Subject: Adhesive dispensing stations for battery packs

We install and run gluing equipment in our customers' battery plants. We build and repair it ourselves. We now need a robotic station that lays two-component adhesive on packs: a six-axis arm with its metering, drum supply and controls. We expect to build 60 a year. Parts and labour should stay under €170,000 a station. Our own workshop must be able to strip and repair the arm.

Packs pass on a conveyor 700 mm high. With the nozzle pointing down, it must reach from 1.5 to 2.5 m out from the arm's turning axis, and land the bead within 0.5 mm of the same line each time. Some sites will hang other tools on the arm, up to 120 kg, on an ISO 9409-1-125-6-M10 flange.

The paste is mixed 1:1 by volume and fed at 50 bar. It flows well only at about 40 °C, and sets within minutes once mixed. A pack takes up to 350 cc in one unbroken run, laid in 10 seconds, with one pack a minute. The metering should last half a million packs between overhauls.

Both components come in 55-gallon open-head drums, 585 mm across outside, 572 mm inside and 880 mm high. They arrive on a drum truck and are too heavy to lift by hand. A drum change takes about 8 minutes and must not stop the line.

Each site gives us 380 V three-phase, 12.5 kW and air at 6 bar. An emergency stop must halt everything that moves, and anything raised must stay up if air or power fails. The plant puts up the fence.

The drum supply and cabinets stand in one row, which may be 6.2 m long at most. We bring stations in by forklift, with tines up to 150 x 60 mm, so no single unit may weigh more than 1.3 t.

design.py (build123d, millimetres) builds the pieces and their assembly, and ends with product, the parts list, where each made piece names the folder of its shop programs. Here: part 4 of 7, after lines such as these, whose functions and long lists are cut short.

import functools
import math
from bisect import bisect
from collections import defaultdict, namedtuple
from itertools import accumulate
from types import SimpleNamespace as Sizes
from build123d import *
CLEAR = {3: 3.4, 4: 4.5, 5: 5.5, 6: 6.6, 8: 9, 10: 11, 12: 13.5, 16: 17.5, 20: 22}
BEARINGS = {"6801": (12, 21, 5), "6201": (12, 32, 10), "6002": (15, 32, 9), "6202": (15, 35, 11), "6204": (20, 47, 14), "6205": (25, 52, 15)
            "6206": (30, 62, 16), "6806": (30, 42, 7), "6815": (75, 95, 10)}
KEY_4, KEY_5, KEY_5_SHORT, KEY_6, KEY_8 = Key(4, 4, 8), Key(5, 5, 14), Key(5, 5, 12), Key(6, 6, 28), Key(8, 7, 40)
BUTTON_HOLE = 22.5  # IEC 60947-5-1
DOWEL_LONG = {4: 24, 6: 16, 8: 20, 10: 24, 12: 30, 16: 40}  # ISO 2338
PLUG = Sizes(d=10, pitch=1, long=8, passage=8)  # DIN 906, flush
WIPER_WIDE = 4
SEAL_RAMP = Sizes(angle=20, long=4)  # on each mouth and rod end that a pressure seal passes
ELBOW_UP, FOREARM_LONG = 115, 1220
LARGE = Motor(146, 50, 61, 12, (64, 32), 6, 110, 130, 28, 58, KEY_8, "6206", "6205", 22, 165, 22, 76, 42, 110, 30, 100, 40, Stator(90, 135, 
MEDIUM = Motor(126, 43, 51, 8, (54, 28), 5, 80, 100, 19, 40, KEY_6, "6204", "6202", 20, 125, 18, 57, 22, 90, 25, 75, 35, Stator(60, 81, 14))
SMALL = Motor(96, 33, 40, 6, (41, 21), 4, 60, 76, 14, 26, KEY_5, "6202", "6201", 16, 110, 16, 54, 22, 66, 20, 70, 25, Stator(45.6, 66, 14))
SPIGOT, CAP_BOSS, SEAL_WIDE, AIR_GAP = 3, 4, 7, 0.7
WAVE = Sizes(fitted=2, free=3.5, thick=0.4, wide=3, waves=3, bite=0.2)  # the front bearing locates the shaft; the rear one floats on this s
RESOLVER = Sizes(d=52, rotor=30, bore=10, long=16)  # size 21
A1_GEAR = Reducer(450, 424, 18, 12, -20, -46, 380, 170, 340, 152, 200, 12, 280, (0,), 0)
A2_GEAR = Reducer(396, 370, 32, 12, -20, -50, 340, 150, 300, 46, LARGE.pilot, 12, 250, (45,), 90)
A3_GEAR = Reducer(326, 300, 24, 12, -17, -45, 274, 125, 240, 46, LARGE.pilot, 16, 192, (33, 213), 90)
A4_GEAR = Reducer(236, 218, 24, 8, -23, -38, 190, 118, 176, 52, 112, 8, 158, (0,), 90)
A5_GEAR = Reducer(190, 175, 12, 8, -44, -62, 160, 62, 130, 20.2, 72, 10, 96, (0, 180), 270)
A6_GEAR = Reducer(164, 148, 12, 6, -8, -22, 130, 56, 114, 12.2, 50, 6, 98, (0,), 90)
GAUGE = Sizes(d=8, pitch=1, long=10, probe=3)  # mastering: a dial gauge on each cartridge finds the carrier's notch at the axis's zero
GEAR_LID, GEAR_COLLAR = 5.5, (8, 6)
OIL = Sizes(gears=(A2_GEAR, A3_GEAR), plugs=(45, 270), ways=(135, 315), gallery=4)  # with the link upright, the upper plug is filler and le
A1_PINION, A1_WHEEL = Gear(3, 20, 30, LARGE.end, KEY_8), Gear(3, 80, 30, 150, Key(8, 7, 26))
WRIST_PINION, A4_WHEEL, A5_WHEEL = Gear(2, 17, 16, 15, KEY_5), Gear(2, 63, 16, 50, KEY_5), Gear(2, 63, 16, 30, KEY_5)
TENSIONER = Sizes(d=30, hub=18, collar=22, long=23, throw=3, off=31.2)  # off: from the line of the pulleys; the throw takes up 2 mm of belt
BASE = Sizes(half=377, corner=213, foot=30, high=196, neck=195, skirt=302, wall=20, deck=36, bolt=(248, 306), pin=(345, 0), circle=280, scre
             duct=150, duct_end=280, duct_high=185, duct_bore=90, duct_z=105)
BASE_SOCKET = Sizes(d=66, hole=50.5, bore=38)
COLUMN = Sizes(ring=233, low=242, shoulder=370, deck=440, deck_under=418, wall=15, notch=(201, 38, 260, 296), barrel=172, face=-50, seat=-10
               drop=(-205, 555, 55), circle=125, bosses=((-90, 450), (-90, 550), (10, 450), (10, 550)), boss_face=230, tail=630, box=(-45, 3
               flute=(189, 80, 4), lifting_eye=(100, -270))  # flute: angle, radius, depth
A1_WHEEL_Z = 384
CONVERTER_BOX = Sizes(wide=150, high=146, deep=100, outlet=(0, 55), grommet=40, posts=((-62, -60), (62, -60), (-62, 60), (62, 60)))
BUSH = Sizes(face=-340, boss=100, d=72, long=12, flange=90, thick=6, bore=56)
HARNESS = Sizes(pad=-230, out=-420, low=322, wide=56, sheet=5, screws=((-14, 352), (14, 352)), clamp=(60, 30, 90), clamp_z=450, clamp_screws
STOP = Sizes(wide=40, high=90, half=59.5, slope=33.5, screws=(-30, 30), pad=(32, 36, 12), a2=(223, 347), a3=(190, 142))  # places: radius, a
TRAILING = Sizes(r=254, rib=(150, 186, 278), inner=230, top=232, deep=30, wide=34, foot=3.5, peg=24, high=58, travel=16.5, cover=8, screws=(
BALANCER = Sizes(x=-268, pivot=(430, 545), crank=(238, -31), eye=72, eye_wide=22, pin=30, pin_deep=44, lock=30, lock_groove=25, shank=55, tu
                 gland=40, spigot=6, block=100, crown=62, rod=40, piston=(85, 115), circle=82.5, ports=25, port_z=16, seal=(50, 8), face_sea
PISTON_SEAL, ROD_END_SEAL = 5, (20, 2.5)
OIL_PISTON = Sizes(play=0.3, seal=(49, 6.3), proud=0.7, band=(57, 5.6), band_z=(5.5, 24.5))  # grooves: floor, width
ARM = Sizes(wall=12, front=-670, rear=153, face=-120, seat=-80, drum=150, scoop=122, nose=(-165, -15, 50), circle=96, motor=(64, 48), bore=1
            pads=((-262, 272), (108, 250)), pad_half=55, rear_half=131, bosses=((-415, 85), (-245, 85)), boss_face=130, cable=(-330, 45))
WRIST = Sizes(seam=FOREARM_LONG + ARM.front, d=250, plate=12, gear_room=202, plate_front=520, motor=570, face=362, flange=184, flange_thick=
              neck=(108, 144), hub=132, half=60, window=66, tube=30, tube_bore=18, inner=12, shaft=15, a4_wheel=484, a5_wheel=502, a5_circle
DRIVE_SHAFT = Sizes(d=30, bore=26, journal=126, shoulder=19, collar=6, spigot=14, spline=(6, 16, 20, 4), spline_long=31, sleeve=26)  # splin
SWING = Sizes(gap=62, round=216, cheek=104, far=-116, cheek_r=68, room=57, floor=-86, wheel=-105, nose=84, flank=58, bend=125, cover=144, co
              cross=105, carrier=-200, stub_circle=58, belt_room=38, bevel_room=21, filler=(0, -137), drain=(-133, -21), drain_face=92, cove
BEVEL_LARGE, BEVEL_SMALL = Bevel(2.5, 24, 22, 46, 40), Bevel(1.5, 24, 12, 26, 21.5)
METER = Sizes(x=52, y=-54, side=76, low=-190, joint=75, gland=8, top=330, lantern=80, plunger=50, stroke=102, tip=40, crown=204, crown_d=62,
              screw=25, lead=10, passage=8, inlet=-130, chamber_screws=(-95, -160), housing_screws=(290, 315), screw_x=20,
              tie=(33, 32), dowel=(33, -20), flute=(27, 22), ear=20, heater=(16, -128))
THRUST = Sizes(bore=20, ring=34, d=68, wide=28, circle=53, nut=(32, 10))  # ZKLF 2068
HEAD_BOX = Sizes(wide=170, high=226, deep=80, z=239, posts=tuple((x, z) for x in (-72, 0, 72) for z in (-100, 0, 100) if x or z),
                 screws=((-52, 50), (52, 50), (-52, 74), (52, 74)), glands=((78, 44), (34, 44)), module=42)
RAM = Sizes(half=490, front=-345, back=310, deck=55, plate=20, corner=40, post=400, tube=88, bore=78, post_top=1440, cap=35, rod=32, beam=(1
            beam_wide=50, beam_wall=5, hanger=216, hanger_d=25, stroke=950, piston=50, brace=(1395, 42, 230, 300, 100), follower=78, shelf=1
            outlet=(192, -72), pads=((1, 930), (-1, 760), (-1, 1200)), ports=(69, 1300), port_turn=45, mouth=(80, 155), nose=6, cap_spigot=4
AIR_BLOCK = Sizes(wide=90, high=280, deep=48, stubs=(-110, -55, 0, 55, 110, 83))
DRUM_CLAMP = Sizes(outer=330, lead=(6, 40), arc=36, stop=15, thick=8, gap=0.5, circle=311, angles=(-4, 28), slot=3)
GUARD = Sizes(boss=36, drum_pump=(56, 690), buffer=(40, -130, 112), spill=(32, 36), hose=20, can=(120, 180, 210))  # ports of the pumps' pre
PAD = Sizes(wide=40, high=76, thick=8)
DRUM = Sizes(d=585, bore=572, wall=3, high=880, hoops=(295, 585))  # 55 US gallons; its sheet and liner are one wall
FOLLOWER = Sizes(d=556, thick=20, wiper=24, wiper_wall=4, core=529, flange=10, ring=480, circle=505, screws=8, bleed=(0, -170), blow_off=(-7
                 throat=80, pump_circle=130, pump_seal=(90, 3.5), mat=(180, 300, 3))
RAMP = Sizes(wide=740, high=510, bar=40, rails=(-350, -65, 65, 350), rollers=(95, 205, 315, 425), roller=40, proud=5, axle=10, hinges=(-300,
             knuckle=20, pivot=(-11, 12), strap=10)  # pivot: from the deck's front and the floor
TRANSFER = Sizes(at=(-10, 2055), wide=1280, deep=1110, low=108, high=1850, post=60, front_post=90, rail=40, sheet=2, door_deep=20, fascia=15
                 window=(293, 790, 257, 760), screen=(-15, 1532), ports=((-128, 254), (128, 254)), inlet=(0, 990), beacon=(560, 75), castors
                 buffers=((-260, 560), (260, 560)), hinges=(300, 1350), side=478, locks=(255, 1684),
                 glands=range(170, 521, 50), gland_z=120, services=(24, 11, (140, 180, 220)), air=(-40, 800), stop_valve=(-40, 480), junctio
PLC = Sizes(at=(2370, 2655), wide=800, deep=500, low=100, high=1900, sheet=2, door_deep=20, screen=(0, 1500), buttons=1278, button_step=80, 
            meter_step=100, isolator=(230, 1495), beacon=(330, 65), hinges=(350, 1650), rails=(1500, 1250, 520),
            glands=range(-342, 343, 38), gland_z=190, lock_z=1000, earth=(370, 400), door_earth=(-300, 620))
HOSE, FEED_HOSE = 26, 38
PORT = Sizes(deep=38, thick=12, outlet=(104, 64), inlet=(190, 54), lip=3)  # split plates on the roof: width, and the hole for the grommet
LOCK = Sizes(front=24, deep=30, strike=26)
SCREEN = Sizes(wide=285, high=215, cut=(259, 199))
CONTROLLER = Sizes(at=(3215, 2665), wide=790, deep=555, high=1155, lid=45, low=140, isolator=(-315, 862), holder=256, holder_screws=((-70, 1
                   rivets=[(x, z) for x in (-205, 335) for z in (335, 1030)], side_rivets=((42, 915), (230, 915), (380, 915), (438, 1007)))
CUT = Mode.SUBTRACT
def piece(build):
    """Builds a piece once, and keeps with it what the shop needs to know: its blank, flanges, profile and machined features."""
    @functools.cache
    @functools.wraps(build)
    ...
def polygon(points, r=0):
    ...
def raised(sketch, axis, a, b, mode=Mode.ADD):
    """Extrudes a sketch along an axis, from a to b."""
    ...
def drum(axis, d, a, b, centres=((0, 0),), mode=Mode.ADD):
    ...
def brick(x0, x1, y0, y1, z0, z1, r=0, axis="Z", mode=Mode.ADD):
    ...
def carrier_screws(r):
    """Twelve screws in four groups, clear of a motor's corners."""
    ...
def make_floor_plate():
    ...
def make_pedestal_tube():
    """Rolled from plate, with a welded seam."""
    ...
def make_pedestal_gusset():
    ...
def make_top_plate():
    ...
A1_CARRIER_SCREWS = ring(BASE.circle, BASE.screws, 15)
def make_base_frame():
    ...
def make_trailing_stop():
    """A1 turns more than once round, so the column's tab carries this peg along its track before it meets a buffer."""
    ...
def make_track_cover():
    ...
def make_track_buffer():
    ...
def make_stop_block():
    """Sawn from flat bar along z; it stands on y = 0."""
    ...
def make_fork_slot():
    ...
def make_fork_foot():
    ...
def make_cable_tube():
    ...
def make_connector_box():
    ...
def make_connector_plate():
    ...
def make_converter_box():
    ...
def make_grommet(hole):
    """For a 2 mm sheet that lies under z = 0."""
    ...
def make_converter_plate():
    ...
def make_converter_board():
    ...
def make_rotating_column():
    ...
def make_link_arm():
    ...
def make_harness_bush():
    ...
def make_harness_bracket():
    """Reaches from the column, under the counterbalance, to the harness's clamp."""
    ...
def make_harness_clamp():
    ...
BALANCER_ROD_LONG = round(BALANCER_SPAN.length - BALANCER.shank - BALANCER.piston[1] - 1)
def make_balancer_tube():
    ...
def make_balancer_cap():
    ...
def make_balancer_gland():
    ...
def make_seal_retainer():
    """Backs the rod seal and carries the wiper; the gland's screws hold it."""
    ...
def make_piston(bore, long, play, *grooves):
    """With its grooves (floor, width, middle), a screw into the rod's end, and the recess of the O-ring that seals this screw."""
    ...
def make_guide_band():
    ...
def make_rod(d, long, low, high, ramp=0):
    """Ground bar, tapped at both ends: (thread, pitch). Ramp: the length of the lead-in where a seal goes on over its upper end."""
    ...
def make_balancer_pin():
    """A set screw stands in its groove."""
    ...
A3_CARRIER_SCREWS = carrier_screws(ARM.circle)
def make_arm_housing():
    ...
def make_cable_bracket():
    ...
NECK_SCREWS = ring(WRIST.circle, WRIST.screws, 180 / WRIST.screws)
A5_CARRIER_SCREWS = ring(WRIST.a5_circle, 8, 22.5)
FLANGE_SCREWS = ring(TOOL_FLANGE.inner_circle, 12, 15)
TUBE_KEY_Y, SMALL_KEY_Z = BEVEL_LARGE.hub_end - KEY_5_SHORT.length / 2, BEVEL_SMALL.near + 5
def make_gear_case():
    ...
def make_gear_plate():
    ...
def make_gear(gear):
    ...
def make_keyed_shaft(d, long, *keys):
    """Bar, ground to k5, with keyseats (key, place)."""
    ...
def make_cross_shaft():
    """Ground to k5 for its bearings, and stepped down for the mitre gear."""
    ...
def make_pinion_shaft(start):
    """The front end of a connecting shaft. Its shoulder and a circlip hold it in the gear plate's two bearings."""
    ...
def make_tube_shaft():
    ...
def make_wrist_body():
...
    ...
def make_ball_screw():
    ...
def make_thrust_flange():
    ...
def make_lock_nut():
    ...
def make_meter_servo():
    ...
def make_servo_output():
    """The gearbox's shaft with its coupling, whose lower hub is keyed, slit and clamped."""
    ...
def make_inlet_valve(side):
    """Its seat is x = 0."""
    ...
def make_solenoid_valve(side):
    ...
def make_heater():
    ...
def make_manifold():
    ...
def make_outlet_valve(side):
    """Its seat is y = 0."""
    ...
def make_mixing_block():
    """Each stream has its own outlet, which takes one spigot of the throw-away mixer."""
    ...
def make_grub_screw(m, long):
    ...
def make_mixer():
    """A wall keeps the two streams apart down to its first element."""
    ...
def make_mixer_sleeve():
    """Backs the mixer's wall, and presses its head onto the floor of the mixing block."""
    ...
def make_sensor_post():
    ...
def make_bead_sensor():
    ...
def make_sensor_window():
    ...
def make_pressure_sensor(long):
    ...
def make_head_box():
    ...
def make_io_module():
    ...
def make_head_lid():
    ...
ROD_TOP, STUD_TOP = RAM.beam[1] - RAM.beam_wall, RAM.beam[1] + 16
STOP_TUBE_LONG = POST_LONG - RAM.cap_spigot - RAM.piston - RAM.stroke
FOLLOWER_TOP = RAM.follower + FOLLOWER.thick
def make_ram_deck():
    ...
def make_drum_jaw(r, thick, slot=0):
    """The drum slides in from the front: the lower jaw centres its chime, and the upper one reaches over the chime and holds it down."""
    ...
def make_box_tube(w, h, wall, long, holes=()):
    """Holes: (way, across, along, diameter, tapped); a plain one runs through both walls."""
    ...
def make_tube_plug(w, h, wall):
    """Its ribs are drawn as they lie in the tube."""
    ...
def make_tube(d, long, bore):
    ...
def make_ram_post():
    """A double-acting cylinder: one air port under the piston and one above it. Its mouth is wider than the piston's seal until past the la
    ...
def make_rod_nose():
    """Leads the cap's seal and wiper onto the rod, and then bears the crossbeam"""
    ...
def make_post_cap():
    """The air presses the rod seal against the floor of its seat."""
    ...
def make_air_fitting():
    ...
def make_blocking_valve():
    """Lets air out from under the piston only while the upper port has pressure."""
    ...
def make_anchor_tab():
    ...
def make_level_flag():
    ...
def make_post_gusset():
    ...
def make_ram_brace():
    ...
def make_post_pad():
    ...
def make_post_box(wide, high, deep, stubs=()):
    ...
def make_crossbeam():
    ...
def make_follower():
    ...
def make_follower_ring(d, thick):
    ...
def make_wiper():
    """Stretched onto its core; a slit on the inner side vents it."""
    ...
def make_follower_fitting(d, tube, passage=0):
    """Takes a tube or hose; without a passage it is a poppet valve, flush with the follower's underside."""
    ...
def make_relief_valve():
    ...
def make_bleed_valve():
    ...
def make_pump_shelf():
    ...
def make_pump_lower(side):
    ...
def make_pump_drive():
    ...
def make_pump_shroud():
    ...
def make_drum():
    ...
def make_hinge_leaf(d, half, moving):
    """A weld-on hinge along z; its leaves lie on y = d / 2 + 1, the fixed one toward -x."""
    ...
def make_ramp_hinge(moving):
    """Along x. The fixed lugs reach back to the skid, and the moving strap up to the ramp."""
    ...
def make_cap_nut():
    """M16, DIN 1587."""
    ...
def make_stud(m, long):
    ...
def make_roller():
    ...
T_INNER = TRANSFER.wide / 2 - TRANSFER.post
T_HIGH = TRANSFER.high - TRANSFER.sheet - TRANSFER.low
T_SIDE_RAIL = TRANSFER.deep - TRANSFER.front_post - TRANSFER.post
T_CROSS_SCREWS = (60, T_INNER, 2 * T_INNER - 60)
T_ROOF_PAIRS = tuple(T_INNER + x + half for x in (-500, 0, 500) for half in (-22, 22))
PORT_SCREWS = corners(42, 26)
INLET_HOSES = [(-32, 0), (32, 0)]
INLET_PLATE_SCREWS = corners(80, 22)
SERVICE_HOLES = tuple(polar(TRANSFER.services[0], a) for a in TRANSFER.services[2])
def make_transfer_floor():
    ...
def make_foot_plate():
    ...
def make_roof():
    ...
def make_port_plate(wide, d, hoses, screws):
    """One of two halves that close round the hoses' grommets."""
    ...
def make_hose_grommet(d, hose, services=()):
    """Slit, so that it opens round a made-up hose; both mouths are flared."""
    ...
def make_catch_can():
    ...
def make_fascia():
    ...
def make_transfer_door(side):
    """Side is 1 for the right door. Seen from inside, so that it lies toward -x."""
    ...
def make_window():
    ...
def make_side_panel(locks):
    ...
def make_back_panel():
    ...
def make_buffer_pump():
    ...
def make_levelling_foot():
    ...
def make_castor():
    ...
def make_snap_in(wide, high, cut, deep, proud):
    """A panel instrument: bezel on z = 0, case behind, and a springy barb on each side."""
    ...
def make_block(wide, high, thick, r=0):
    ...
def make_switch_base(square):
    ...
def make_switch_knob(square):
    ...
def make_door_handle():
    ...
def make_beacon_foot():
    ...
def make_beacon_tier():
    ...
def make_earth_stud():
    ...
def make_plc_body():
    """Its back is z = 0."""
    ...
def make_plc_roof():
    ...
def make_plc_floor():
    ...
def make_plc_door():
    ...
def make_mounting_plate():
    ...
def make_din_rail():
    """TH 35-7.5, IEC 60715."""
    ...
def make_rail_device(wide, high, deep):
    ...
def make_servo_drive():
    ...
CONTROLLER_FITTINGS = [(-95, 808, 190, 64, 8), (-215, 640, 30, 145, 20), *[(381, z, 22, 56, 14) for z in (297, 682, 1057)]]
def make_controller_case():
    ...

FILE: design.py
@piece
def make_controller_frame():
    c, half = CONTROLLER, CONTROLLER.wide / 2
    with BuildPart() as part:
        brick(-half, half, 0, c.deep, c.high - c.lid, c.high, 6)
        brick(20.5 - half, half - 20.5, 20.5, c.deep - 20.5, c.low, c.high - c.lid)
        brick(-half, half, 0, c.deep, 100, c.low)
        brick(144.5 - half, half - 12.5, -2, 6, c.low - 30, 252.5)
        for s in (1, -1):
            raised(polygon([(s * half, 100), (s * half, 0), (s * (half - 85), 0), (s * (half - 85), 8), (s * (half - 30), 8), (s * (half - 30), 100)]), "Y", 0, c.deep)
        drum("Z", 16, c.high, c.high + 3, [(s * (half - 60), y) for s in (1, -1) for y in (36, 436)])
        brick(40 - half, half - 40, 40, c.deep - 40, c.low + 20, c.high - 80, mode=CUT)
        drum("Y", 26, 20, 42, [c.isolator], CUT)
        for x, z, wide, high, proud in CONTROLLER_FITTINGS:
            drum("Y", 11, -1, 22, [(min(x, half - 22), z)])
            brick(x - wide / 2, x + wide / 2, -proud, 0, z - high / 2, z + high / 2, min(wide, high) / 6, "Y")
    return part.part


@piece
def make_pendant_holder():
    with BuildPart() as part:
        raised(polygon([(0, 1090), (-80, 1062), (-80, 940), (-165, 900), (-165, 800), (-120, 790), (0, 880)], 8), "X", -110, 110)
        raised(polygon([(-8, 1100), (-100, 1100), (-100, 945), (-70, 930), (-8, 930)]), "X", -100, 100, CUT)
        brick(-35, 35, -10, 0, 960, 1030, mode=CUT)
        drum("Z", 12, 630, 890, [(-62, -10), (62, -10)])
        drum("Y", 10, -58, -10, [(-62, 638), (62, 638)])
        drum("Z", 12, 630, 686, [(-62, -58), (62, -58)])
        drum("X", 10, -62, 62, [(-58, 678)])
        drum("Y", CLEAR[6], -8, 0, CONTROLLER.holder_screws, CUT)
    return part.part


# ================================================================ list of pieces
ORANGE, BLACK, WHITE, GREY, YELLOW = "#f2551c paint", "#1b1b1d paint", "#e6e5e1 paint", "#66696b paint", "#e8ab25 paint"
IRON, CAST_ALU, ALU, S235, S355, DC01 = "ductile iron", "aluminium A356", "aluminium 6061-T6", "mild steel S235", "structural steel S355", "steel DC01"
ALLOY, CASE_STEEL, STAINLESS = "alloy steel 42CrMo4", "case-hardening steel 16MnCr5", "stainless steel 304"
catalogue = {}


def made(name, material, finish, build, *sizes, **words):
    catalogue[name] = (build, sizes, {"folder": name.lower().replace(" ", "_"), "material": material, "finish": finish, **words})


def bought(name, sold_as, finish, grams, build, *sizes, material="steel", **words):
    catalogue[name] = (build, sizes, {"bought": sold_as, "finish": finish, "material": material, "grams": grams, **words})


def standard(name, sold_as, build, *sizes):
    catalogue[name] = (build, sizes, {"bought": sold_as})
    return name


def painted_screw(m, long):
    catalogue[name := f"Painted screw M{m}x{long}"] = (make_screw, (m, long), {"bought": f"ISO4762 M{m}x{long}", "finish": ORANGE})
    return name


def cap_screw(m, long):
    return standard(f"Screw M{m}x{long}", f"ISO4762 M{m}x{long}", make_screw, m, long)


def button_screw(long):
    return standard(f"Button screw M5x{long}", f"ISO7380 M5x{long}", make_button_screw, long)


def parallel_key(key):
    name = f"Key {key.w}x{key.h}x{key.length}"
    bought(name, f"parallel key DIN 6885 A {key.w} x {key.h} x {key.length}", "steel", round(key.w * key.h * key.length * 0.0075, 1), make_key, key)
    return name


def shaft_seal(d, outer=0):
    outer = outer or d + 12
    name = f"Shaft seal {d}x{outer}"
    bought(name, f"rotary lip seal FKM {d} x {outer} x {SEAL_WIDE}", "black rubber", round(d / 3), make_ring, d, outer + 0.04, SEAL_WIDE, material="rubber FKM")
    return name


def o_ring(bore, cord, rubber="NBR"):
    bought(name := f"O-ring {bore:g}x{cord:g}", f"O-ring {rubber} {bore:g} x {cord:g}", "black rubber", round((bore + cord) * cord ** 2 / 330, 1), make_o_ring, bore, cord, material=f"rubber {rubber}")
    return name


def rod_wiper(d):
    bought(name := f"Rod wiper {d}", f"rod wiper NBR {d} x {d + 8} x {WIPER_WIDE}, metal cased", "black rubber", 4, make_ring, d - 0.8, d + 8.04, WIPER_WIDE, material="rubber NBR")
    return name


def dowel(d):
    return standard(f"Dowel {d}x{DOWEL_LONG[d]}", f"ISO2338 {d}x{DOWEL_LONG[d]}", make_pin, d, DOWEL_LONG[d])


def carrier_pin(d):
    long = DOWEL_LONG[d]
    bought(name := f"Diamond pin {d}x{long}", f"flat-sided locating pin {d} x {long}, hardened and ground, press-fit shank", "steel", round(d * d * long / 210, 1), make_carrier_pin, d)
    return name


def setting_ring(d, long):
    bought(name := f"Setting ring {d}x{long:g}", f"spacer ring {d} x {d + 3.5:g} x {long:g}, ground to set the mesh", "steel", round(d * long / 20, 1), make_ring, d + 0.1, d + 3.5, long)
    return name


def spacer(m, long):
    name = f"Spacer M{m}x{long}"
    bought(name, f"hexagon spacer M{m} x {long}, male and female", "zinc steel", round(m * m * long / 50), make_spacer, m, long)
    return name


def shape_of(name):
    build, sizes, _ = catalogue[name]
    return build(*sizes)


for size, (bore, d, wide) in BEARINGS.items():
    for part_name, outer, share in (("inner", False, 0.3), ("outer", True, 0.7)):
        bought(f"Bearing {size} {part_name}", f"deep groove ball bearing {size}-2RS, {bore} x {d} x {wide}", "steel", round((d * d - bore * bore) * wide * 0.0043 * share), make_bearing_ring, size, outer)

made("Floor plate", S235, BLACK, make_floor_plate)
made("Pedestal tube", S235, BLACK, make_pedestal_tube)
made("Pedestal gusset", S235, BLACK, make_pedestal_gusset)
made("Top plate", S235, BLACK, make_top_plate)
made("Base frame", IRON, BLACK, make_base_frame)
made("Trailing stop", ALLOY, "blackened steel", make_trailing_stop)
made("Track cover", S355, BLACK, make_track_cover)
made("Stop block", S355, BLACK, make_stop_block)
bought("Stop buffer", "polyurethane buffer pad {} x {} x {}".format(*STOP.pad), "black rubber", 17, make_block, *STOP.pad, material="TPU")
bought("Track buffer", f"polyurethane buffer {TRAILING.wide} x {TRAILING.deep - 4}", "black rubber", 28, make_track_buffer, material="TPU")
made("Fork slot", S235, BLACK, make_fork_slot)
made("Fork foot", S235, BLACK, make_fork_foot)
made("Cable tube", S355, "blackened steel", make_cable_tube)
made("Connector box", DC01, BLACK, make_connector_box)
made("Connector plate", S235, BLACK, make_connector_plate)
made("Converter box", DC01, BLACK, make_converter_box)
made("Converter plate", S235, BLACK, make_converter_plate)
made("Converter board", "FR4", "green", make_converter_board)
made("Rotating column", IRON, ORANGE, make_rotating_column)
made("Link arm", IRON, ORANGE, make_link_arm)
made("Arm housing", CAST_ALU, ORANGE, make_arm_housing)
made("Cable bracket", S235, ORANGE, make_cable_bracket)
made("Harness bracket", S235, BLACK, make_harness_bracket)
bought("Harness clamp", f"two-shell block clamp {HARNESS.bore} mm with rubber insert", "black plastic", 120, make_harness_clamp, material="PP")
bought("Harness bush", f"flanged cable protection bush {BUSH.d} x {BUSH.bore}", "black plastic", 45, make_harness_bush, material="PA6")
made("Gear case", ALU, ORANGE, make_gear_case)
made("Gear plate", ALU, "#1b1b1d anodised aluminium", make_gear_plate)
made("Wrist body", IRON, ORANGE, make_wrist_body)
made("Wrist plug", ALU, ORANGE, make_wrist_plug)
made("Support stub", ALLOY, "steel", make_support_stub)
made("Bearing cartridge", ALLOY, "steel", make_bearing_cartridge)
made("Swing frame", IRON, ORANGE, make_swing_frame)
made("Wrist cover", ALU, ORANGE, make_wrist_cover)
made("Cheek cover", ALU, ORANGE, make_cheek_cover)
made("Tool flange", ALLOY, "blackened steel", make_tool_flange)
for name, gear in (("A1 pinion", A1_PINION), ("A1 centre gear", A1_WHEEL), ("Wrist pinion", WRIST_PINION), ("A4 gear", A4_WHEEL), ("A5 gear", A5_WHEEL)):
    made(name, CASE_STEEL, "steel", make_gear, gear)

SHAFT_END = FOREARM_LONG + ARM.rear - MEDIUM.end_long - 2 - DRIVE_SHAFT.spline_long - DRIVE_SHAFT.collar  # the connecting shafts' tubes end here
SOCKET_HEAD = WRIST.motor - SMALL.end_long - 1
CROSS_END = -SWING.wheel
for axis, start in (("A4", WRIST.a4_wheel), ("A5", WRIST.a5_wheel)):
    made(f"{axis} pinion shaft", S355, "steel", make_pinion_shaft, start)
    made(f"{axis} connecting shaft", S355, "steel", make_tube, DRIVE_SHAFT.d, SHAFT_END - start - DRIVE_SHAFT.journal + DRIVE_SHAFT.spigot, DRIVE_SHAFT.bore)
made("A5 tube shaft", ALLOY, "steel", make_tube_shaft)
INNER_LONG = SOCKET_HEAD - BEVEL_SMALL.near
made("A6 inner shaft", ALLOY, "steel", make_keyed_shaft, WRIST.inner, INNER_LONG, (KEY_4, 5), (KEY_4, INNER_LONG - 7))
made("Cross shaft", ALLOY, "steel", make_cross_shaft)

# Each motor gives its rated torque up to its rated speed, and less from there to its top speed, which the axes reach only in short moves.
MOTORS = {"Large": (LARGE, "5.0 kW, 24 Nm at 2000 rpm, 70 Nm peak at 54 A, top speed 5400 rpm", 7500, 5500),
          "Medium": (MEDIUM, "2.0 kW, 6.5 Nm at 3000 rpm, 18 Nm peak at 18 A, top speed 7000 rpm", 3600, 1300),
          "Small": (SMALL, "1.4 kW, 4.5 Nm at 3000 rpm, 13 Nm peak at 12 A, top speed 6000 rpm", 1800, 600)}
for size, (m, rating, stator_grams, rotor_grams) in MOTORS.items():
    made(f"{size} motor shield", ALU, BLACK, make_motor_shield, m)
    made(f"{size} motor housing", "aluminium 6063-T6", BLACK, make_motor_housing, m)
    made(f"{size} motor back", ALU, BLACK, make_motor_back, m)
    made(f"{size} motor cap", ALU, BLACK, make_motor_cap, m)
    made(f"{size} motor shaft", ALLOY, "steel", make_motor_shaft, m)
    kit, brake, shaft = f"frameless servo motor {m.bore} mm, 400 V, {rating}", f"spring-applied holding brake 24 V {m.brake_d} mm", BEARINGS[m.rear][0] - 1
    bought(f"{size} stator", kit, "copper", stator_grams, make_stator, m)
    bought(f"{size} rotor", kit, "steel", rotor_grams, make_ring, BEARINGS[m.front][0] + 5, m.stator.bore - 2 * AIR_GAP, m.stator.stack)
    bought(f"{size} brake", brake, "blackened steel", round((m.brake_d + 10) ** 2 * m.brake / 250), make_brake, m)
    bought(f"{size} wave spring", f"bearing preload wave spring for a {BEARINGS[m.rear][1]} mm seat, free height {WAVE.free}, {5 * BEARINGS[m.rear][1]} N at {WAVE.fitted}", "blackened steel",
           round(BEARINGS[m.rear][1] / 37, 1), make_wave_spring, BEARINGS[m.rear][1], material="spring steel", flexible=True)
    bought(f"{size} brake hub", brake, "steel", 4 * shaft, make_ring, shaft, shaft + 12.6, m.brake - 4)
bought("Resolver stator", "frameless resolver size 21, 7 V 10 kHz", "copper", 150, make_ring, RESOLVER.rotor + 0.8, RESOLVER.d, RESOLVER.long)
bought("Resolver rotor", "frameless resolver size 21, 7 V 10 kHz", "steel", 60, make_ring, RESOLVER.bore, RESOLVER.rotor, RESOLVER.long - 2)
bought("Motor socket", "twin keyed M23 angle socket on a flange, power 630 V 30 A (60 A peak) and resolver", "blackened steel", 230, make_motor_socket, material="zinc")

REDUCERS = {"A1": (A1_GEAR, "hollow cycloidal reducer 4900 Nm, 64:1", 33, 77, ORANGE), "A2": (A2_GEAR, "cycloidal reducer 7000 Nm, 265:1", 30, 68, ORANGE),
            "A3": (A3_GEAR, "cycloidal reducer 4900 Nm, 250:1", 17.5, 38.5, ORANGE), "A4": (A4_GEAR, "hollow cycloidal reducer 1200 Nm, 59:1", 3.5, 16, ORANGE),
            "A5": (A5_GEAR, "cycloidal reducer 1100 Nm, 65:1", 4, 5.4, "steel"), "A6": (A6_GEAR, "cycloidal reducer 600 Nm, 155:1", 1.8, 4, "blackened steel")}

CARRIER_HOLES = {"A1": (A1_CARRIER_SCREWS, 16), "A2": (carrier_screws(COLUMN.circle), 16), "A3": (A3_CARRIER_SCREWS, 16), "A4": (NECK_SCREWS, 10),
                 "A5": (A5_CARRIER_SCREWS, 10, True), "A6": (FLANGE_SCREWS, 8)}
CASE_LIDS = {"A2": (True,), "A3": (True,), "A5": (True, tuple(A5_CARRIER_SCREWS))}
SOLD_AS = {axis: row[1] + ", with main bearings, seals" + ", oil ports" * (row[0] in OIL.gears) + " and gauge port" for axis, row in REDUCERS.items()}
for axis, (gear, _, case_kg, carrier_kg, finish) in REDUCERS.items():
    bought(f"{axis} reducer case", SOLD_AS[axis], BLACK if axis == "A1" else finish, 1000 * case_kg, make_reducer_case, gear, *CASE_LIDS.get(axis, ()))
    bought(f"{axis} reducer carrier", SOLD_AS[axis], ORANGE if axis == "A4" else "steel", 1000 * carrier_kg, make_reducer_carrier, gear, tuple(CARRIER_HOLES[axis][0]), *CARRIER_HOLES[axis][1:])
A1_SLEEVE, A4_SLEEVE = BASE.high + 30, WRIST.face + 30
A5_INPUT_LONG, A6_INPUT_LONG = WRIST.half + A5_GEAR.long + GEAR_LID - BEVEL_LARGE.near, -SWING.carrier - 6 - SWING.cross - BEVEL_SMALL.near
bought("A1 reducer input", SOLD_AS["A1"], "steel", 8000, make_input_shaft, A1_GEAR, BASE.high + A1_GEAR.long / 2 - A1_SLEEVE,
       A1_WHEEL.bore, 124, A1_WHEEL_Z + A1_WHEEL.wide - A1_SLEEVE, A1_WHEEL.key, A1_WHEEL_Z + A1_WHEEL.wide / 2 - A1_SLEEVE)
bought("A2 reducer input", SOLD_AS["A2"], "steel", 1700, make_input_gear, A2_GEAR)
bought("A3 reducer input", SOLD_AS["A3"], "steel", 1400, make_input_gear, A3_GEAR)
bought("A4 reducer input", SOLD_AS["A4"], "steel", 900, make_input_shaft, A4_GEAR, WRIST.face + A4_GEAR.long / 2 - A4_SLEEVE,
       A4_WHEEL.bore, 34, WRIST.a4_wheel + A4_WHEEL.wide - A4_SLEEVE, KEY_5, WRIST.a4_wheel + 8 - A4_SLEEVE)
bought("A5 reducer input", SOLD_AS["A5"], "steel", 260, make_input_shaft, A5_GEAR, WRIST.half + A5_GEAR.long / 2 - BEVEL_LARGE.near, 20, 0, A5_INPUT_LONG, KEY_5, 9,
       BEVEL_LARGE.hub_end - BEVEL_LARGE.near)
bought("A6 reducer input", SOLD_AS["A6"], "steel", 70, make_input_shaft, A6_GEAR, -SWING.carrier - A6_GEAR.long / 2 - SWING.cross - BEVEL_SMALL.near, 12, 0, A6_INPUT_LONG, KEY_4, 5,
       BEVEL_SMALL.hub_end - BEVEL_SMALL.near)
bought("Gauge cartridge", "mastering gauge cartridge M8 x 1, with cap", "blackened steel", 4, make_flush_plug, GAUGE.d, GAUGE.long, GAUGE.pitch)
A5_BEVELS, A6_BEVELS = (f"lapped pair of hardened straight mitre gears, module {b.module}, {b.teeth} teeth, bores {bores}" for b, bores in ((BEVEL_LARGE, "30 and 20"), (BEVEL_SMALL, "12")))
bought("A5 bevel pinion", A5_BEVELS, "steel", 170, make_bevel, BEVEL_LARGE, WRIST.tube, KEY_5_SHORT, TUBE_KEY_Y)
bought("A5 bevel wheel", A5_BEVELS, "steel", 220, make_bevel, BEVEL_LARGE, 20, KEY_5, BEVEL_LARGE.near + 9)
for name in ("A6 bevel pinion", "A6 bevel wheel"):
    bought(name, A6_BEVELS, "steel", 45, make_bevel, BEVEL_SMALL, WRIST.inner, KEY_4, SMALL_KEY_Z)
bought("Shaft coupling", "splined sleeve ISO 14 6 x 16 x 20, keyed bore 19", "blackened steel", 340, make_spline_sleeve)
bought("Spline stub", "weld-in splined stub ISO 14 6 x 16 x 20, 16MnCr5", "steel", 140, make_spline_stub)
bought("Circlip", "circlip DIN 471 15 x 1", "blackened steel", 0.7, make_circlip, material="spring steel", flexible=True)
bought("Cheek pulley", "toothed pulley HTD 38-5M-15, one flange, keyed bore 15", "aluminium", 140, make_pulley, material="aluminium")
bought("Cheek belt", "toothed belt HTD 405-5M-15", "black rubber", 24, make_belt, material="rubber CR")
IDLER = f"eccentric belt tensioner, roller {TENSIONER.d} mm on sealed ball bearings, throw {TENSIONER.throw} mm"
bought("Tensioner hub", IDLER, "steel", 42, make_tensioner_hub)
bought("Tensioner roller", IDLER, "steel", 50, make_ring, TENSIONER.hub + 0.1, TENSIONER.d, TENSIONER.long - 4.2)
bought("Gear oil plug", "taper plug DIN 906 M10 x 1, sealant coated", "zinc steel", 4, make_flush_plug, PLUG.d, PLUG.long, PLUG.pitch)
bought("Inner coupling", "keyed sleeve coupling 12 x 14", "blackened steel", 110, make_coupling, 26, (WRIST.inner, 14, KEY_4), (SMALL.end, SMALL.end_long - 3, SMALL.key))

made("Balancer tube", S355, BLACK, make_balancer_tube)
made("Balancer cap", S355, BLACK, make_balancer_cap)
made("Balancer gland", S355, BLACK, make_balancer_gland)
piston_long = BALANCER.piston[1] - BALANCER.piston[0]
made("Balancer piston", "phosphor bronze", "bronze", make_piston, BALANCER.bore, piston_long, OIL_PISTON.play,
     (*OIL_PISTON.band, OIL_PISTON.band_z[0]), (*OIL_PISTON.seal, piston_long / 2), (*OIL_PISTON.band, OIL_PISTON.band_z[1]))
made("Seal retainer", S355, BLACK, make_seal_retainer)
made("Balancer rod", "hardened shaft steel", "chrome", make_rod, BALANCER.rod, BALANCER_ROD_LONG, (16, 2), (24, 2), SEAL_RAMP.long)
made("Balancer pin", ALLOY, "blackened steel", make_balancer_pin)
bought("Oil plug", "magnetic oil plug M18 x 1.5 with sealing ring", "zinc steel", 32, make_screw_plug, 23, 18, 12, 1.5)
bought("Balancer rod seal", f"hydraulic rod seal {BALANCER.rod} x {BALANCER.seal[0]} x {BALANCER.seal[1]}, U-cup with back-up ring, 400 bar", "black rubber", 7,
       make_ring, BALANCER.rod - 1.4, BALANCER.seal[0], BALANCER.seal[1], material="rubber NBR")
standard("Pin lock screw", "ISO4026 M8x20", make_grub_screw, 8, 20)
bought("Rod end", "hydraulic rod end 30 mm, M24 x 2, PTFE lined", BLACK, 900, make_rod_end)
bought("Accumulator", "diaphragm accumulator 1 l, 330 bar, nitrogen at 80 bar, on an elbow with filling and bleed valve", BLACK, 4800, make_accumulator)
bought("Pressure gauge", "pressure gauge 63 mm, 400 bar", "blackened steel", 250, make_gauge)
bought("Burst disc", "burst disc plug M12 x 1.5 with sealing ring, opens at 280 bar", "zinc steel", 14, make_screw_plug, 17, 12, 8, 1.5)
bought("Balancer piston seal", "hydraulic piston seal {} x {} x {}, polyurethane with energiser and back-up rings, 400 bar".format(BALANCER.bore, *OIL_PISTON.seal), "black rubber", 7,
       make_ring, OIL_PISTON.seal[0], BALANCER.bore + 2 * OIL_PISTON.proud, OIL_PISTON.seal[1] - 0.8, material="TPU")
bought("Guide band", f"piston guide strip {OIL_PISTON.band[1]} x 1.5, bronze-filled PTFE, cut for a {BALANCER.bore} bore", "brown plastic", 4, make_guide_band, material="PTFE", flexible=True)
bought("Ram piston seal", f"O-ring NBR 90 Shore {RAM.bore - 8.4:g} x {PISTON_SEAL}", "black rubber", 5, make_o_ring, RAM.bore - 8.4, PISTON_SEAL, material="rubber NBR")
bought("Base socket", "keyed heavy-duty bulkhead socket M50, motor (40 A a pole) or data", "dark grey paint", 480,
       make_panel_part, BASE_SOCKET.d, 50, 20, BASE_SOCKET.hole, BASE_SOCKET.bore, (-17, 20), material="zinc")
bought("Socket nut", "lock nut M50 x 1.5", "nickel", 45, make_ring_nut, BASE_SOCKET.hole, material="brass")
bought("Ring nut", "lock nut M22 x 1.5", "black plastic", 3, make_ring_nut, BUTTON_HOLE, material="PA6")
bought("Cable gland", "cable gland M22 x 1.5 with strain relief", "dark grey plastic", 15, make_panel_part, 28, 30, 10, BUTTON_HOLE, 14, material="PA6")

made("Head plate", ALU, "#8b8d90 anodised aluminium", make_head_plate)
made("Centring ring", STAINLESS, "stainless steel", make_centring_ring)
made("Chamber A", STAINLESS, "#808284 paint", make_meter_chamber, -1)
made("Chamber B", STAINLESS, "#808284 paint", make_meter_chamber, 1)
made("Drive housing", ALU, "#8b8d90 anodised aluminium", make_drive_housing)
made("Gland plate", STAINLESS, "stainless steel", make_gland_plate)
made("Lantern", ALU, "#8b8d90 anodised aluminium", make_lantern)
made("Plunger", "stainless steel 420", "steel", make_plunger)
made("Manifold", STAINLESS, "stainless steel", make_manifold)
made("Mixing block", STAINLESS, "stainless steel", make_mixing_block)
made("Sensor post", STAINLESS, "stainless steel", make_sensor_post)
made("Head box", STAINLESS, "stainless steel", make_head_box)
made("Head lid", DC01, WHITE, make_head_lid)
bought("Packing", "chevron packing FKM 50 x 62 x 20", "black rubber", 40, make_ring, METER.plunger - 1.8, METER.plunger + 12, 20, material="rubber FKM")
bought("Port seal", "flat seal FKM 13 x 22 x 2.3", "black rubber", 1, make_ring, 13, 21.6, 2.3, material="rubber FKM")
BALL_SCREW = f"ball screw {METER.screw} x {METER.lead} with flanged nut, four circuits, dynamic rating 29 kN"
bought("Ball screw", BALL_SCREW, "steel", 980, make_ball_screw)
bought("Ball nut", BALL_SCREW, "steel", 520, make_ball_nut)
bought("Thrust bearing flange", "axial angular contact bearing ZKLF 2068", "steel", 490, make_thrust_flange)
bought("Thrust bearing ring", "axial angular contact bearing ZKLF 2068", "steel", 120, make_ring, THRUST.bore, THRUST.ring, THRUST.wide)
bought("Lock nut", "precision lock nut M20 x 1", "blackened steel", 35, make_lock_nut)
METER_SERVO = "servo motor 400 W 400 V with encoder, 20:1 planetary gearbox and keyed clamp coupling"
bought("Meter servo", METER_SERVO, "#8b8d90 paint", 2700, make_meter_servo, material="aluminium")
bought("Meter servo output", METER_SERVO, "steel", 260, make_servo_output)
for letter, side in (("A", -1), ("B", 1)):
    bought(f"Inlet valve {letter}", f"air-operated inlet valve 250 bar, hand {letter}", "stainless steel", 1300, make_inlet_valve, side, material="stainless steel")
    bought(f"Outlet valve {letter}", f"air-operated snuff-back valve 250 bar, hand {letter}", "#77797b paint", 1200, make_outlet_valve, side, material="stainless steel")
for name, side in (("Solenoid valve", 1), ("Left solenoid valve", -1)):
    bought(name, "twin 5/2 solenoid air valve 24 V 2 W, push-in ports, " + ("right" if side > 0 else "left"), "#8a8c62 plastic", 320, make_solenoid_valve, side, material="aluminium")
bought("Chamber heater", "cartridge heater 230 V 100 W, M12 x 1, with Pt100 and thermal fuse", "stainless steel", 50, make_heater, material="stainless steel")
bought("Pressure sensor", "pressure transmitter 250 bar, 24 V, M14 x 1.5, with display", "stainless steel", 220, make_pressure_sensor, 110, material="stainless steel")
bought("Short pressure sensor", "pressure transmitter 250 bar, 24 V, M14 x 1.5", "stainless steel", 90, make_pressure_sensor, 36, material="stainless steel")
bought("Static mixer", "throw-away static mixer 12 mm, 24 elements, with two sealing inlet spigots", "light grey plastic", 22, make_mixer, material="PP")
bought("Mixer sleeve", "mixer support sleeve M20 x 1.5", "stainless steel", 230, make_mixer_sleeve, material="stainless steel")
bought("Bead sensor", "3D bead inspection ring 24 V 15 W", "#3a3b3d paint", 1300, make_bead_sensor, material="aluminium")
bought("Bead sensor window", "3D bead inspection ring 24 V 15 W", "#2f78c4 plastic", 100, make_sensor_window, material="PC")
bought("Terminal module", "fieldbus input and output module 24 V 3 W, with through terminals for two heaters", "light grey plastic", 280, make_io_module, material="PA6")
bought("Lid post", "weld-on standoff M5 x 78, female", "stainless steel", 36, make_post, HEAD_BOX.deep - 2, material="stainless steel")
bought("Plate post", "hexagon spacer M5 x 24, female", "zinc steel", 10, make_post, 24)
bought("Port plug", "screw plug M8 x 1 with FKM face seal, 400 bar", "stainless steel", 6, make_screw_plug, 12, 8, 8, 1, material="stainless steel")
standard("Base pin", "ISO2338 12x36", make_pin, 12, 36)
bought("Diamond pin", "flat-sided locating pin 12 x 36, press-fit shank", "steel", 26, make_diamond_pin)
standard("Tool dowel", "ISO2338 10x24", make_pin, 10, 24)

SKID = RAM.deck - RAM.plate
RAMP_RAIL = RAMP.high - 2 * RAMP.bar
made("Ram deck", S235, "#2a2a2c paint", make_ram_deck)
made("Long skid", S235, BLACK, make_box_tube, SKID, SKID, 3, 2 * (RAM.half - RAM.corner))
made("Short skid", S235, BLACK, make_box_tube, SKID, SKID, 3, RAM.back - RAM.front - 2 * RAM.corner)
made("Ram post", S355, GREY, make_ram_post)
made("Post gusset", S235, GREY, make_post_gusset)
made("Ram brace", S235, GREY, make_ram_brace)
made("Anchor tab", S235, BLACK, make_anchor_tab)
made("Level flag", S235, GREY, make_level_flag)
made("Post pad", S235, GREY, make_post_pad)
made("Post cap", ALU, GREY, make_post_cap)
made("Ram piston", ALU, "aluminium", make_piston, RAM.bore, RAM.piston, 0.8, (RAM.bore - 8.4, PISTON_SEAL + 1.6, RAM.piston / 2))
made("Ram rod", "hardened shaft steel", "chrome", make_rod, RAM.rod, ROD_TOP - RAM.nose - RAM.deck - RAM.piston, (16, 2), (16, 2), 1)
made("Rod nose", STAINLESS, "stainless steel", make_rod_nose)
made("Stop tube", ALU, "aluminium", make_tube, RAM.rod + 18, STOP_TUBE_LONG, RAM.rod + 2)
made("Crossbeam", S235, WHITE, make_crossbeam)
made("Hanger rod", STAINLESS, "stainless steel", make_rod, RAM.hanger_d, ROD_TOP - FOLLOWER_TOP, (10, 1.5), (16, 2))
made("Follower", ALU, "aluminium", make_follower)
made("Follower ring", ALU, "aluminium", make_follower_ring, FOLLOWER.d, FOLLOWER.flange)
made("Wiper core", ALU, "aluminium", make_follower_ring, FOLLOWER.core, FOLLOWER.wiper / 2)
bought("Wiper", f"hose wiper ring EPDM {FOLLOWER.wiper} x {FOLLOWER.wiper_wall} for the follower of a 55 gallon drum", "black rubber", 520, make_wiper, material="rubber EPDM")
made("Drum stop", S235, BLACK, make_drum_jaw, DRUM.d / 2 + DRUM_CLAMP.gap, DRUM_CLAMP.stop)
made("Drum clamp", S235, BLACK, make_drum_jaw, DRUM.bore / 2 + DRUM.wall + DRUM_CLAMP.gap, DRUM_CLAMP.thick, DRUM_CLAMP.slot)
made("Pump shelf", S235, GREY, make_pump_shelf)
made("Ramp bar", S235, BLACK, make_box_tube, RAMP.bar, RAMP.bar, 3, RAMP.wide)
made("Ramp rail", S235, BLACK, make_box_tube, RAMP.bar, RAMP.bar, 3, RAMP_RAIL, tuple(("+X", RAMP.proud, z - RAMP.bar, RAMP.axle + 0.3, False) for z in RAMP.rollers))
made("Roller axle", S235, "zinc steel", make_tube, RAMP.axle, RAMP.rails[1] - RAMP.rails[0] + RAMP.bar, 0)
bought("Ramp bar plug", f"ribbed tube plug PE {RAMP.bar} x {RAMP.bar}", "black plastic", 7, make_tube_plug, RAMP.bar, RAMP.bar, 3, material="HDPE")
bought("Crossbeam plug", f"ribbed tube plug PE {RAM.beam[1] - RAM.beam[0]} x {RAM.beam_wide}", "#e6e5e1 plastic", 20, make_tube_plug, RAM.beam_wide, RAM.beam[1] - RAM.beam[0], RAM.beam_wall, material="HDPE")
bought("Ramp roller", "conveyor roller 40 x 244 on ball bearings, 10 mm bore", "#2c2c2e paint", 450, make_roller)
PUMP = "electric drum pump 400 V 1.5 kW, 200 bar, with shroud"
for letter, side in (("A", 1), ("B", -1)):
    bought(f"Pump lower {letter}", PUMP, "#3a3b3d paint", 30000, make_pump_lower, side, material="stainless steel")
bought("Pump drive", PUMP, BLACK, 34000, make_pump_drive)
bought("Pump shroud", PUMP, "#dcdcda plastic", 2500, make_pump_shroud, material="ABS")
bought("Bleed valve", "bleed ball valve M16 x 1.5", "stainless steel", 200, make_bleed_valve, material="stainless steel")
bought("Blow-off valve", "follower air valve M16 x 1.5: flush poppet, push-in port for 8 mm tube", "stainless steel", 130, make_follower_fitting, 14, 8, material="stainless steel")
bought("Return fitting", "hose fitting M16 x 1.5 for a 12 mm bore hose", "stainless steel", 140, make_follower_fitting, GUARD.hose + 6, GUARD.hose, 11, material="stainless steel")
for name, bar in (("Drum relief valve", 180), ("Buffer relief valve", 80)):
    bought(name, f"pressure relief valve for pastes M20 x 1.5, set to {bar} bar, 4 l/min", "stainless steel", 620, make_relief_valve, material="stainless steel")
bought("Pressure switch", "pressure switch M14 x 1.5, flush diaphragm, 24 V, opens at 150 bar", "stainless steel", 150, make_pressure_sensor, 60, material="stainless steel")
bought("Catch can", "open can 2 l", "white plastic", 150, make_catch_can, material="HDPE")
for name, sold_as, high, stubs, grams in (
        ("Ram air control", "air control block: regulator, gauge, 5/3 hand valve with vented centre and two push-in ports a side, and a blow-off button with its 0.3 bar regulator, 10 bar",
         AIR_BLOCK.high, AIR_BLOCK.stubs, 1900),
        ("Air service unit", "air service unit: lockable dump valve, filter, regulator and three push-in outlets, 10 bar", AIR_BLOCK.high, AIR_BLOCK.stubs[:4], 1900),
        ("Ram stop valve", "two-channel safety exhaust valve 3/2, solenoids 24 V 4 W, vents without power, two push-in outlets, 10 bar", 160, AIR_BLOCK.stubs[1:4], 1200)):
    bought(name, sold_as, GREY, grams, make_post_box, AIR_BLOCK.wide, high, AIR_BLOCK.deep, stubs, material="aluminium")
bought("Air fitting", "push-in fitting for 8 mm tube with a 4 mm branch, M10 x 1 taper, sealant coated", "nickel", 18, make_air_fitting, material="brass")
bought("Blocking valve", "pilot-operated check valve, M10 x 1 taper, swivel push-in ports for 8 and 4 mm tube, 10 bar", "nickel", 60, make_blocking_valve, material="brass")
bought("Ram rod seal", f"pneumatic rod seal NBR {RAM.rod} x {RAM.seal[0]} x {RAM.seal[1]}, metal cased, 16 bar", "black rubber", 5, make_ring, RAM.rod - 1, RAM.seal[0] + 0.04, RAM.seal[1], material="rubber NBR")
bought("Bonded seal", "bonded seal FKM M10", "zinc steel", 2, make_ring, 10.2, 17, 2)
bought("Follower heater", "silicone heating mat 230 V 500 W with Pt100 and thermal fuse", "#b5482a rubber", 190, make_ring, *FOLLOWER.mat, material="silicone")
bought("Level switch", "inductive proximity switch 24 V, 8 mm range, side sensing, in a metal case", GREY, 200, make_post_box, 44, 84, 30, material="aluminium")
standard("Beam stud", "ROD M16x50", make_stud, 16, 50)
standard("Cap nut", "DIN1587 M16", make_cap_nut)
bought("Drum A", "55 gallon open-head drum, component A", "#1d3f94 paint", 17000, make_drum, prop=True)
bought("Drum B", "55 gallon open-head drum, component B", "#dca313 paint", 17000, make_drum, prop=True)
for leaf, moving in (("pin", False), ("eye", True)):
    bought(f"Ramp hinge {leaf}", "weld-on ramp hinge with a 10 mm pin", BLACK, 280 if moving else 110, make_ramp_hinge, moving)
    bought(f"Door hinge {leaf}", "weld-on hinge 10 x 60", WHITE, 27, make_hinge_leaf, 10, 30, moving)

t = TRANSFER
made("Front post", S235, WHITE, make_box_tube, t.post, t.front_post, 3, T_HIGH)
made("Rear post", S235, WHITE, make_box_tube, t.post, t.post, 3, T_HIGH)
made("Cross rail", S235, WHITE, make_box_tube, t.rail, t.rail, 3, 2 * T_INNER, tuple((way, 0, z, 5, True) for way, row in (("+X", T_CROSS_SCREWS), ("+Y", T_ROOF_PAIRS)) for z in row))
made("Side rail", S235, WHITE, make_box_tube, t.rail, t.rail, 3, T_SIDE_RAIL, tuple(("+X", 0, start + z, 5, True) for start in (1, t.side + 3) for z in (60, t.side - 60)))
made("Foot plate", S235, WHITE, make_foot_plate)
made("Transfer floor", S235, WHITE, make_transfer_floor)
made("Roof", DC01, WHITE, make_roof)
made("Fascia", DC01, WHITE, make_fascia)
made("Left door", DC01, WHITE, make_transfer_door, -1)
made("Right door", DC01, WHITE, make_transfer_door, 1)
made("Window", "acrylic", "#55585c plastic", make_window)
made("Side panel", DC01, WHITE, make_side_panel, False)
made("Service panel", DC01, WHITE, make_side_panel, True)
made("Back panel", DC01, WHITE, make_back_panel)
made("Outlet port", ALU, "#77797b anodised aluminium", make_port_plate, *PORT.outlet, ((0, 0),), tuple(PORT_SCREWS))
made("Inlet port", ALU, "#77797b anodised aluminium", make_port_plate, *PORT.inlet, tuple(INLET_HOSES), tuple(INLET_PLATE_SCREWS))
bought("Outlet grommet", f"slit multiple grommet {PORT.outlet[1]} mm for a {HOSE} mm hose and three leads", "dark grey rubber", 50, make_hose_grommet, PORT.outlet[1], HOSE, SERVICE_HOLES, material="rubber EPDM")
bought("Inlet grommet", f"slit grommet {PORT.inlet[1]} mm for a {FEED_HOSE} mm hose", "dark grey rubber", 25, make_hose_grommet, PORT.inlet[1], FEED_HOSE, material="rubber EPDM")
bought("Buffer pump", "servo buffer pump 2 l, 200 bar, with its drive 400 V 750 W, valves, and heating jacket 230 V 300 W with Pt100 and thermal fuse", "stainless steel", 62000, make_buffer_pump, material="stainless steel")
bought("Levelling foot", "levelling foot 80 mm, M16", "stainless steel", 420, make_levelling_foot, material="stainless steel")
bought("Castor", "swivel castor 80 mm, stem M12", BLACK, 700, make_castor)
bought("Touch screen", "touch panel 10 inch, 24 V 12 W", "#85888b plastic", 1100, make_snap_in, SCREEN.wide, SCREEN.high, SCREEN.cut, 40, 6, material="PC-ABS")
bought("Touch screen glass", "touch panel 10 inch, 24 V 12 W", "#cfdcec plastic", 200, make_block, SCREEN.wide - 52, SCREEN.high - 72, 1.5, material="glass")
bought("Temperature controller", "temperature controller 48 x 48, 24 V 3 W", "#3c3d3f plastic", 120, make_snap_in, 48, 48, (45, 45), 60, 5, material="PC")
for name, sold_as, square in (("Isolator", "main isolator 3-pole 400 V 40 A", True), ("Stop button", "emergency stop button, two break contacts, 24 V", False)):
    bought(name, sold_as, "#f0dc10 plastic", 110, make_switch_base, square, material="PA6")
    bought(f"{name} knob", sold_as, "#d01818 plastic", 20, make_switch_knob, square, material="PA6")
bought("Green button", "lit push button 22 mm, green, 24 V", "#7cc47a plastic", 25, make_panel_part, 29, 8, material="PA6")
bought("Red button", "lit push button 22 mm, red, 24 V", "#dc8a8a plastic", 25, make_panel_part, 29, 8, material="PA6")
bought("Cam lock", "quarter-turn lock 22 mm", "chrome", 45, make_panel_part, 28, 4, 18, material="zinc")
bought("Door handle", "flat pull handle", "chrome", 160, make_door_handle, material="zinc")
GUARD_LOCK = "magnetic guard lock 24 V 6 W with its strike: holds 500 N while the isolator is on, and 50 N as a catch"
bought("Guard lock", GUARD_LOCK, "#2c2d30 paint", 380, make_post_box, PAD.wide, PAD.high, LOCK.deep, material="zinc")
bought("Lock strike", GUARD_LOCK, "zinc steel", 110, make_block, LOCK.strike, LOCK.strike, LOCK.front - t.sheet, 2)
bought("Cable grommet", f"rubber grommet for a {CONVERTER_BOX.grommet} mm hole", "black rubber", 6, make_grommet, CONVERTER_BOX.grommet, material="rubber CR")
bought("Earth stud", "weld-on earth stud M6 on a 22 mm foot, with nut and toothed washer", "zinc steel", 15, make_earth_stud)
bought("Heater junction box", "junction box for eight heaters 230 V and their sensors", GREY, 900, make_post_box, 200, 140, 50, material="aluminium")
BEACON = "three-colour signal tower 24 V 3 W"
bought("Beacon foot", BEACON, "chrome", 260, make_beacon_foot, material="aluminium")
bought("Beacon cap", BEACON, "chrome", 15, make_block, 48, 48, 8, 23, material="aluminium")

for colour, shade in (("Green", "#16d81c"), ("Amber", "#f4ec14"), ("Red", "#ea1414")):
    bought(f"{colour} tier", BEACON, f"{shade} plastic", 50, make_beacon_tier, material="PC")

made("Plinth beam", S235, BLACK, make_box_tube, 50, PLC.low, 4, PLC.wide, tuple(("+Y", 0, z, 6, True) for z in (70, PLC.wide - 70)))
made("Plinth side", S235, BLACK, make_box_tube, 50, PLC.low, 4, PLC.deep - 120)
made("PLC body", DC01, WHITE, make_plc_body)
made("PLC roof", DC01, WHITE, make_plc_roof)
made("PLC floor", S235, WHITE, make_plc_floor)
made("PLC door", DC01, WHITE, make_plc_door)
made("Mounting plate", "galvanised steel DX51D", "zinc steel", make_mounting_plate)
bought("DIN rail", "mounting rail TH 35-7.5, 600 long", "zinc steel", 200, make_din_rail)
RAIL_DEVICES = {"Circuit breaker": ("circuit breaker 3-pole 400 V 25 A", 54, 90, 76, 380), "Contactor": ("contactor 3-pole 400 V 25 A, coil 24 V", 45, 85, 100, 550),
                "Power supply": ("power supply 400 V to 24 V 10 A", 70, 125, 125, 900), "PLC": ("programmable controller 24 V 12 W with 32 inputs and outputs", 150, 100, 80, 600),
                "Safety relay": ("two-channel safety relay 24 V", 23, 100, 115, 200), "Fieldbus switch": ("Ethernet switch, 8 ports, 24 V 4 W", 45, 110, 90, 300),
                "Motor starter": ("motor starter 400 V 1.5 kW with overload and short-circuit trip, coil 24 V", 45, 100, 110, 600),
                "Branch breaker": ("circuit breaker 3-pole 400 V 10 A", 54, 90, 76, 380), "Mains terminal": ("terminal block L1, L2, L3, N and PE, 400 V 57 A", 60, 70, 76, 150),
                "Heater relays": ("ten solid-state relays 230 V 3 A, each fused, with sensor terminals", 120, 100, 100, 800)}
for name, (sold_as, wide, high, deep, grams) in RAIL_DEVICES.items():
    bought(name, sold_as, "#b9bcbe plastic", grams, make_rail_device, wide, high, deep, material="PA6")
bought("Servo drive", "servo drive 400 V three-phase 750 W, 6 A peak, with safe torque off", "#2c2d30 plastic", 1300, make_servo_drive, material="PC-ABS")
CABINET = "robot controller 400 V 7.5 kVA: six drives (3 x 64 A, 3 x 20 A peak), brake outputs, safety board with a two-channel stop input"
bought("Controller case", CABINET, YELLOW, 50000, make_controller_case)
bought("Controller frame", CABINET, "#2b2b2d paint", 126000, make_controller_frame)
bought("Pendant holder", "holder for the teach pendant, with cable hook", "#e4e4e4 plastic", 1500, make_pendant_holder, material="ABS")


# ================================================================ where each copy stands, what it moves with, and the order of assembly
places, bodies, joins, order = defaultdict(list), defaultdict(list), [], []
bodies["ground"] = []


def numbers(vector):
    return [round(v, 3) for v in Vector(vector)]
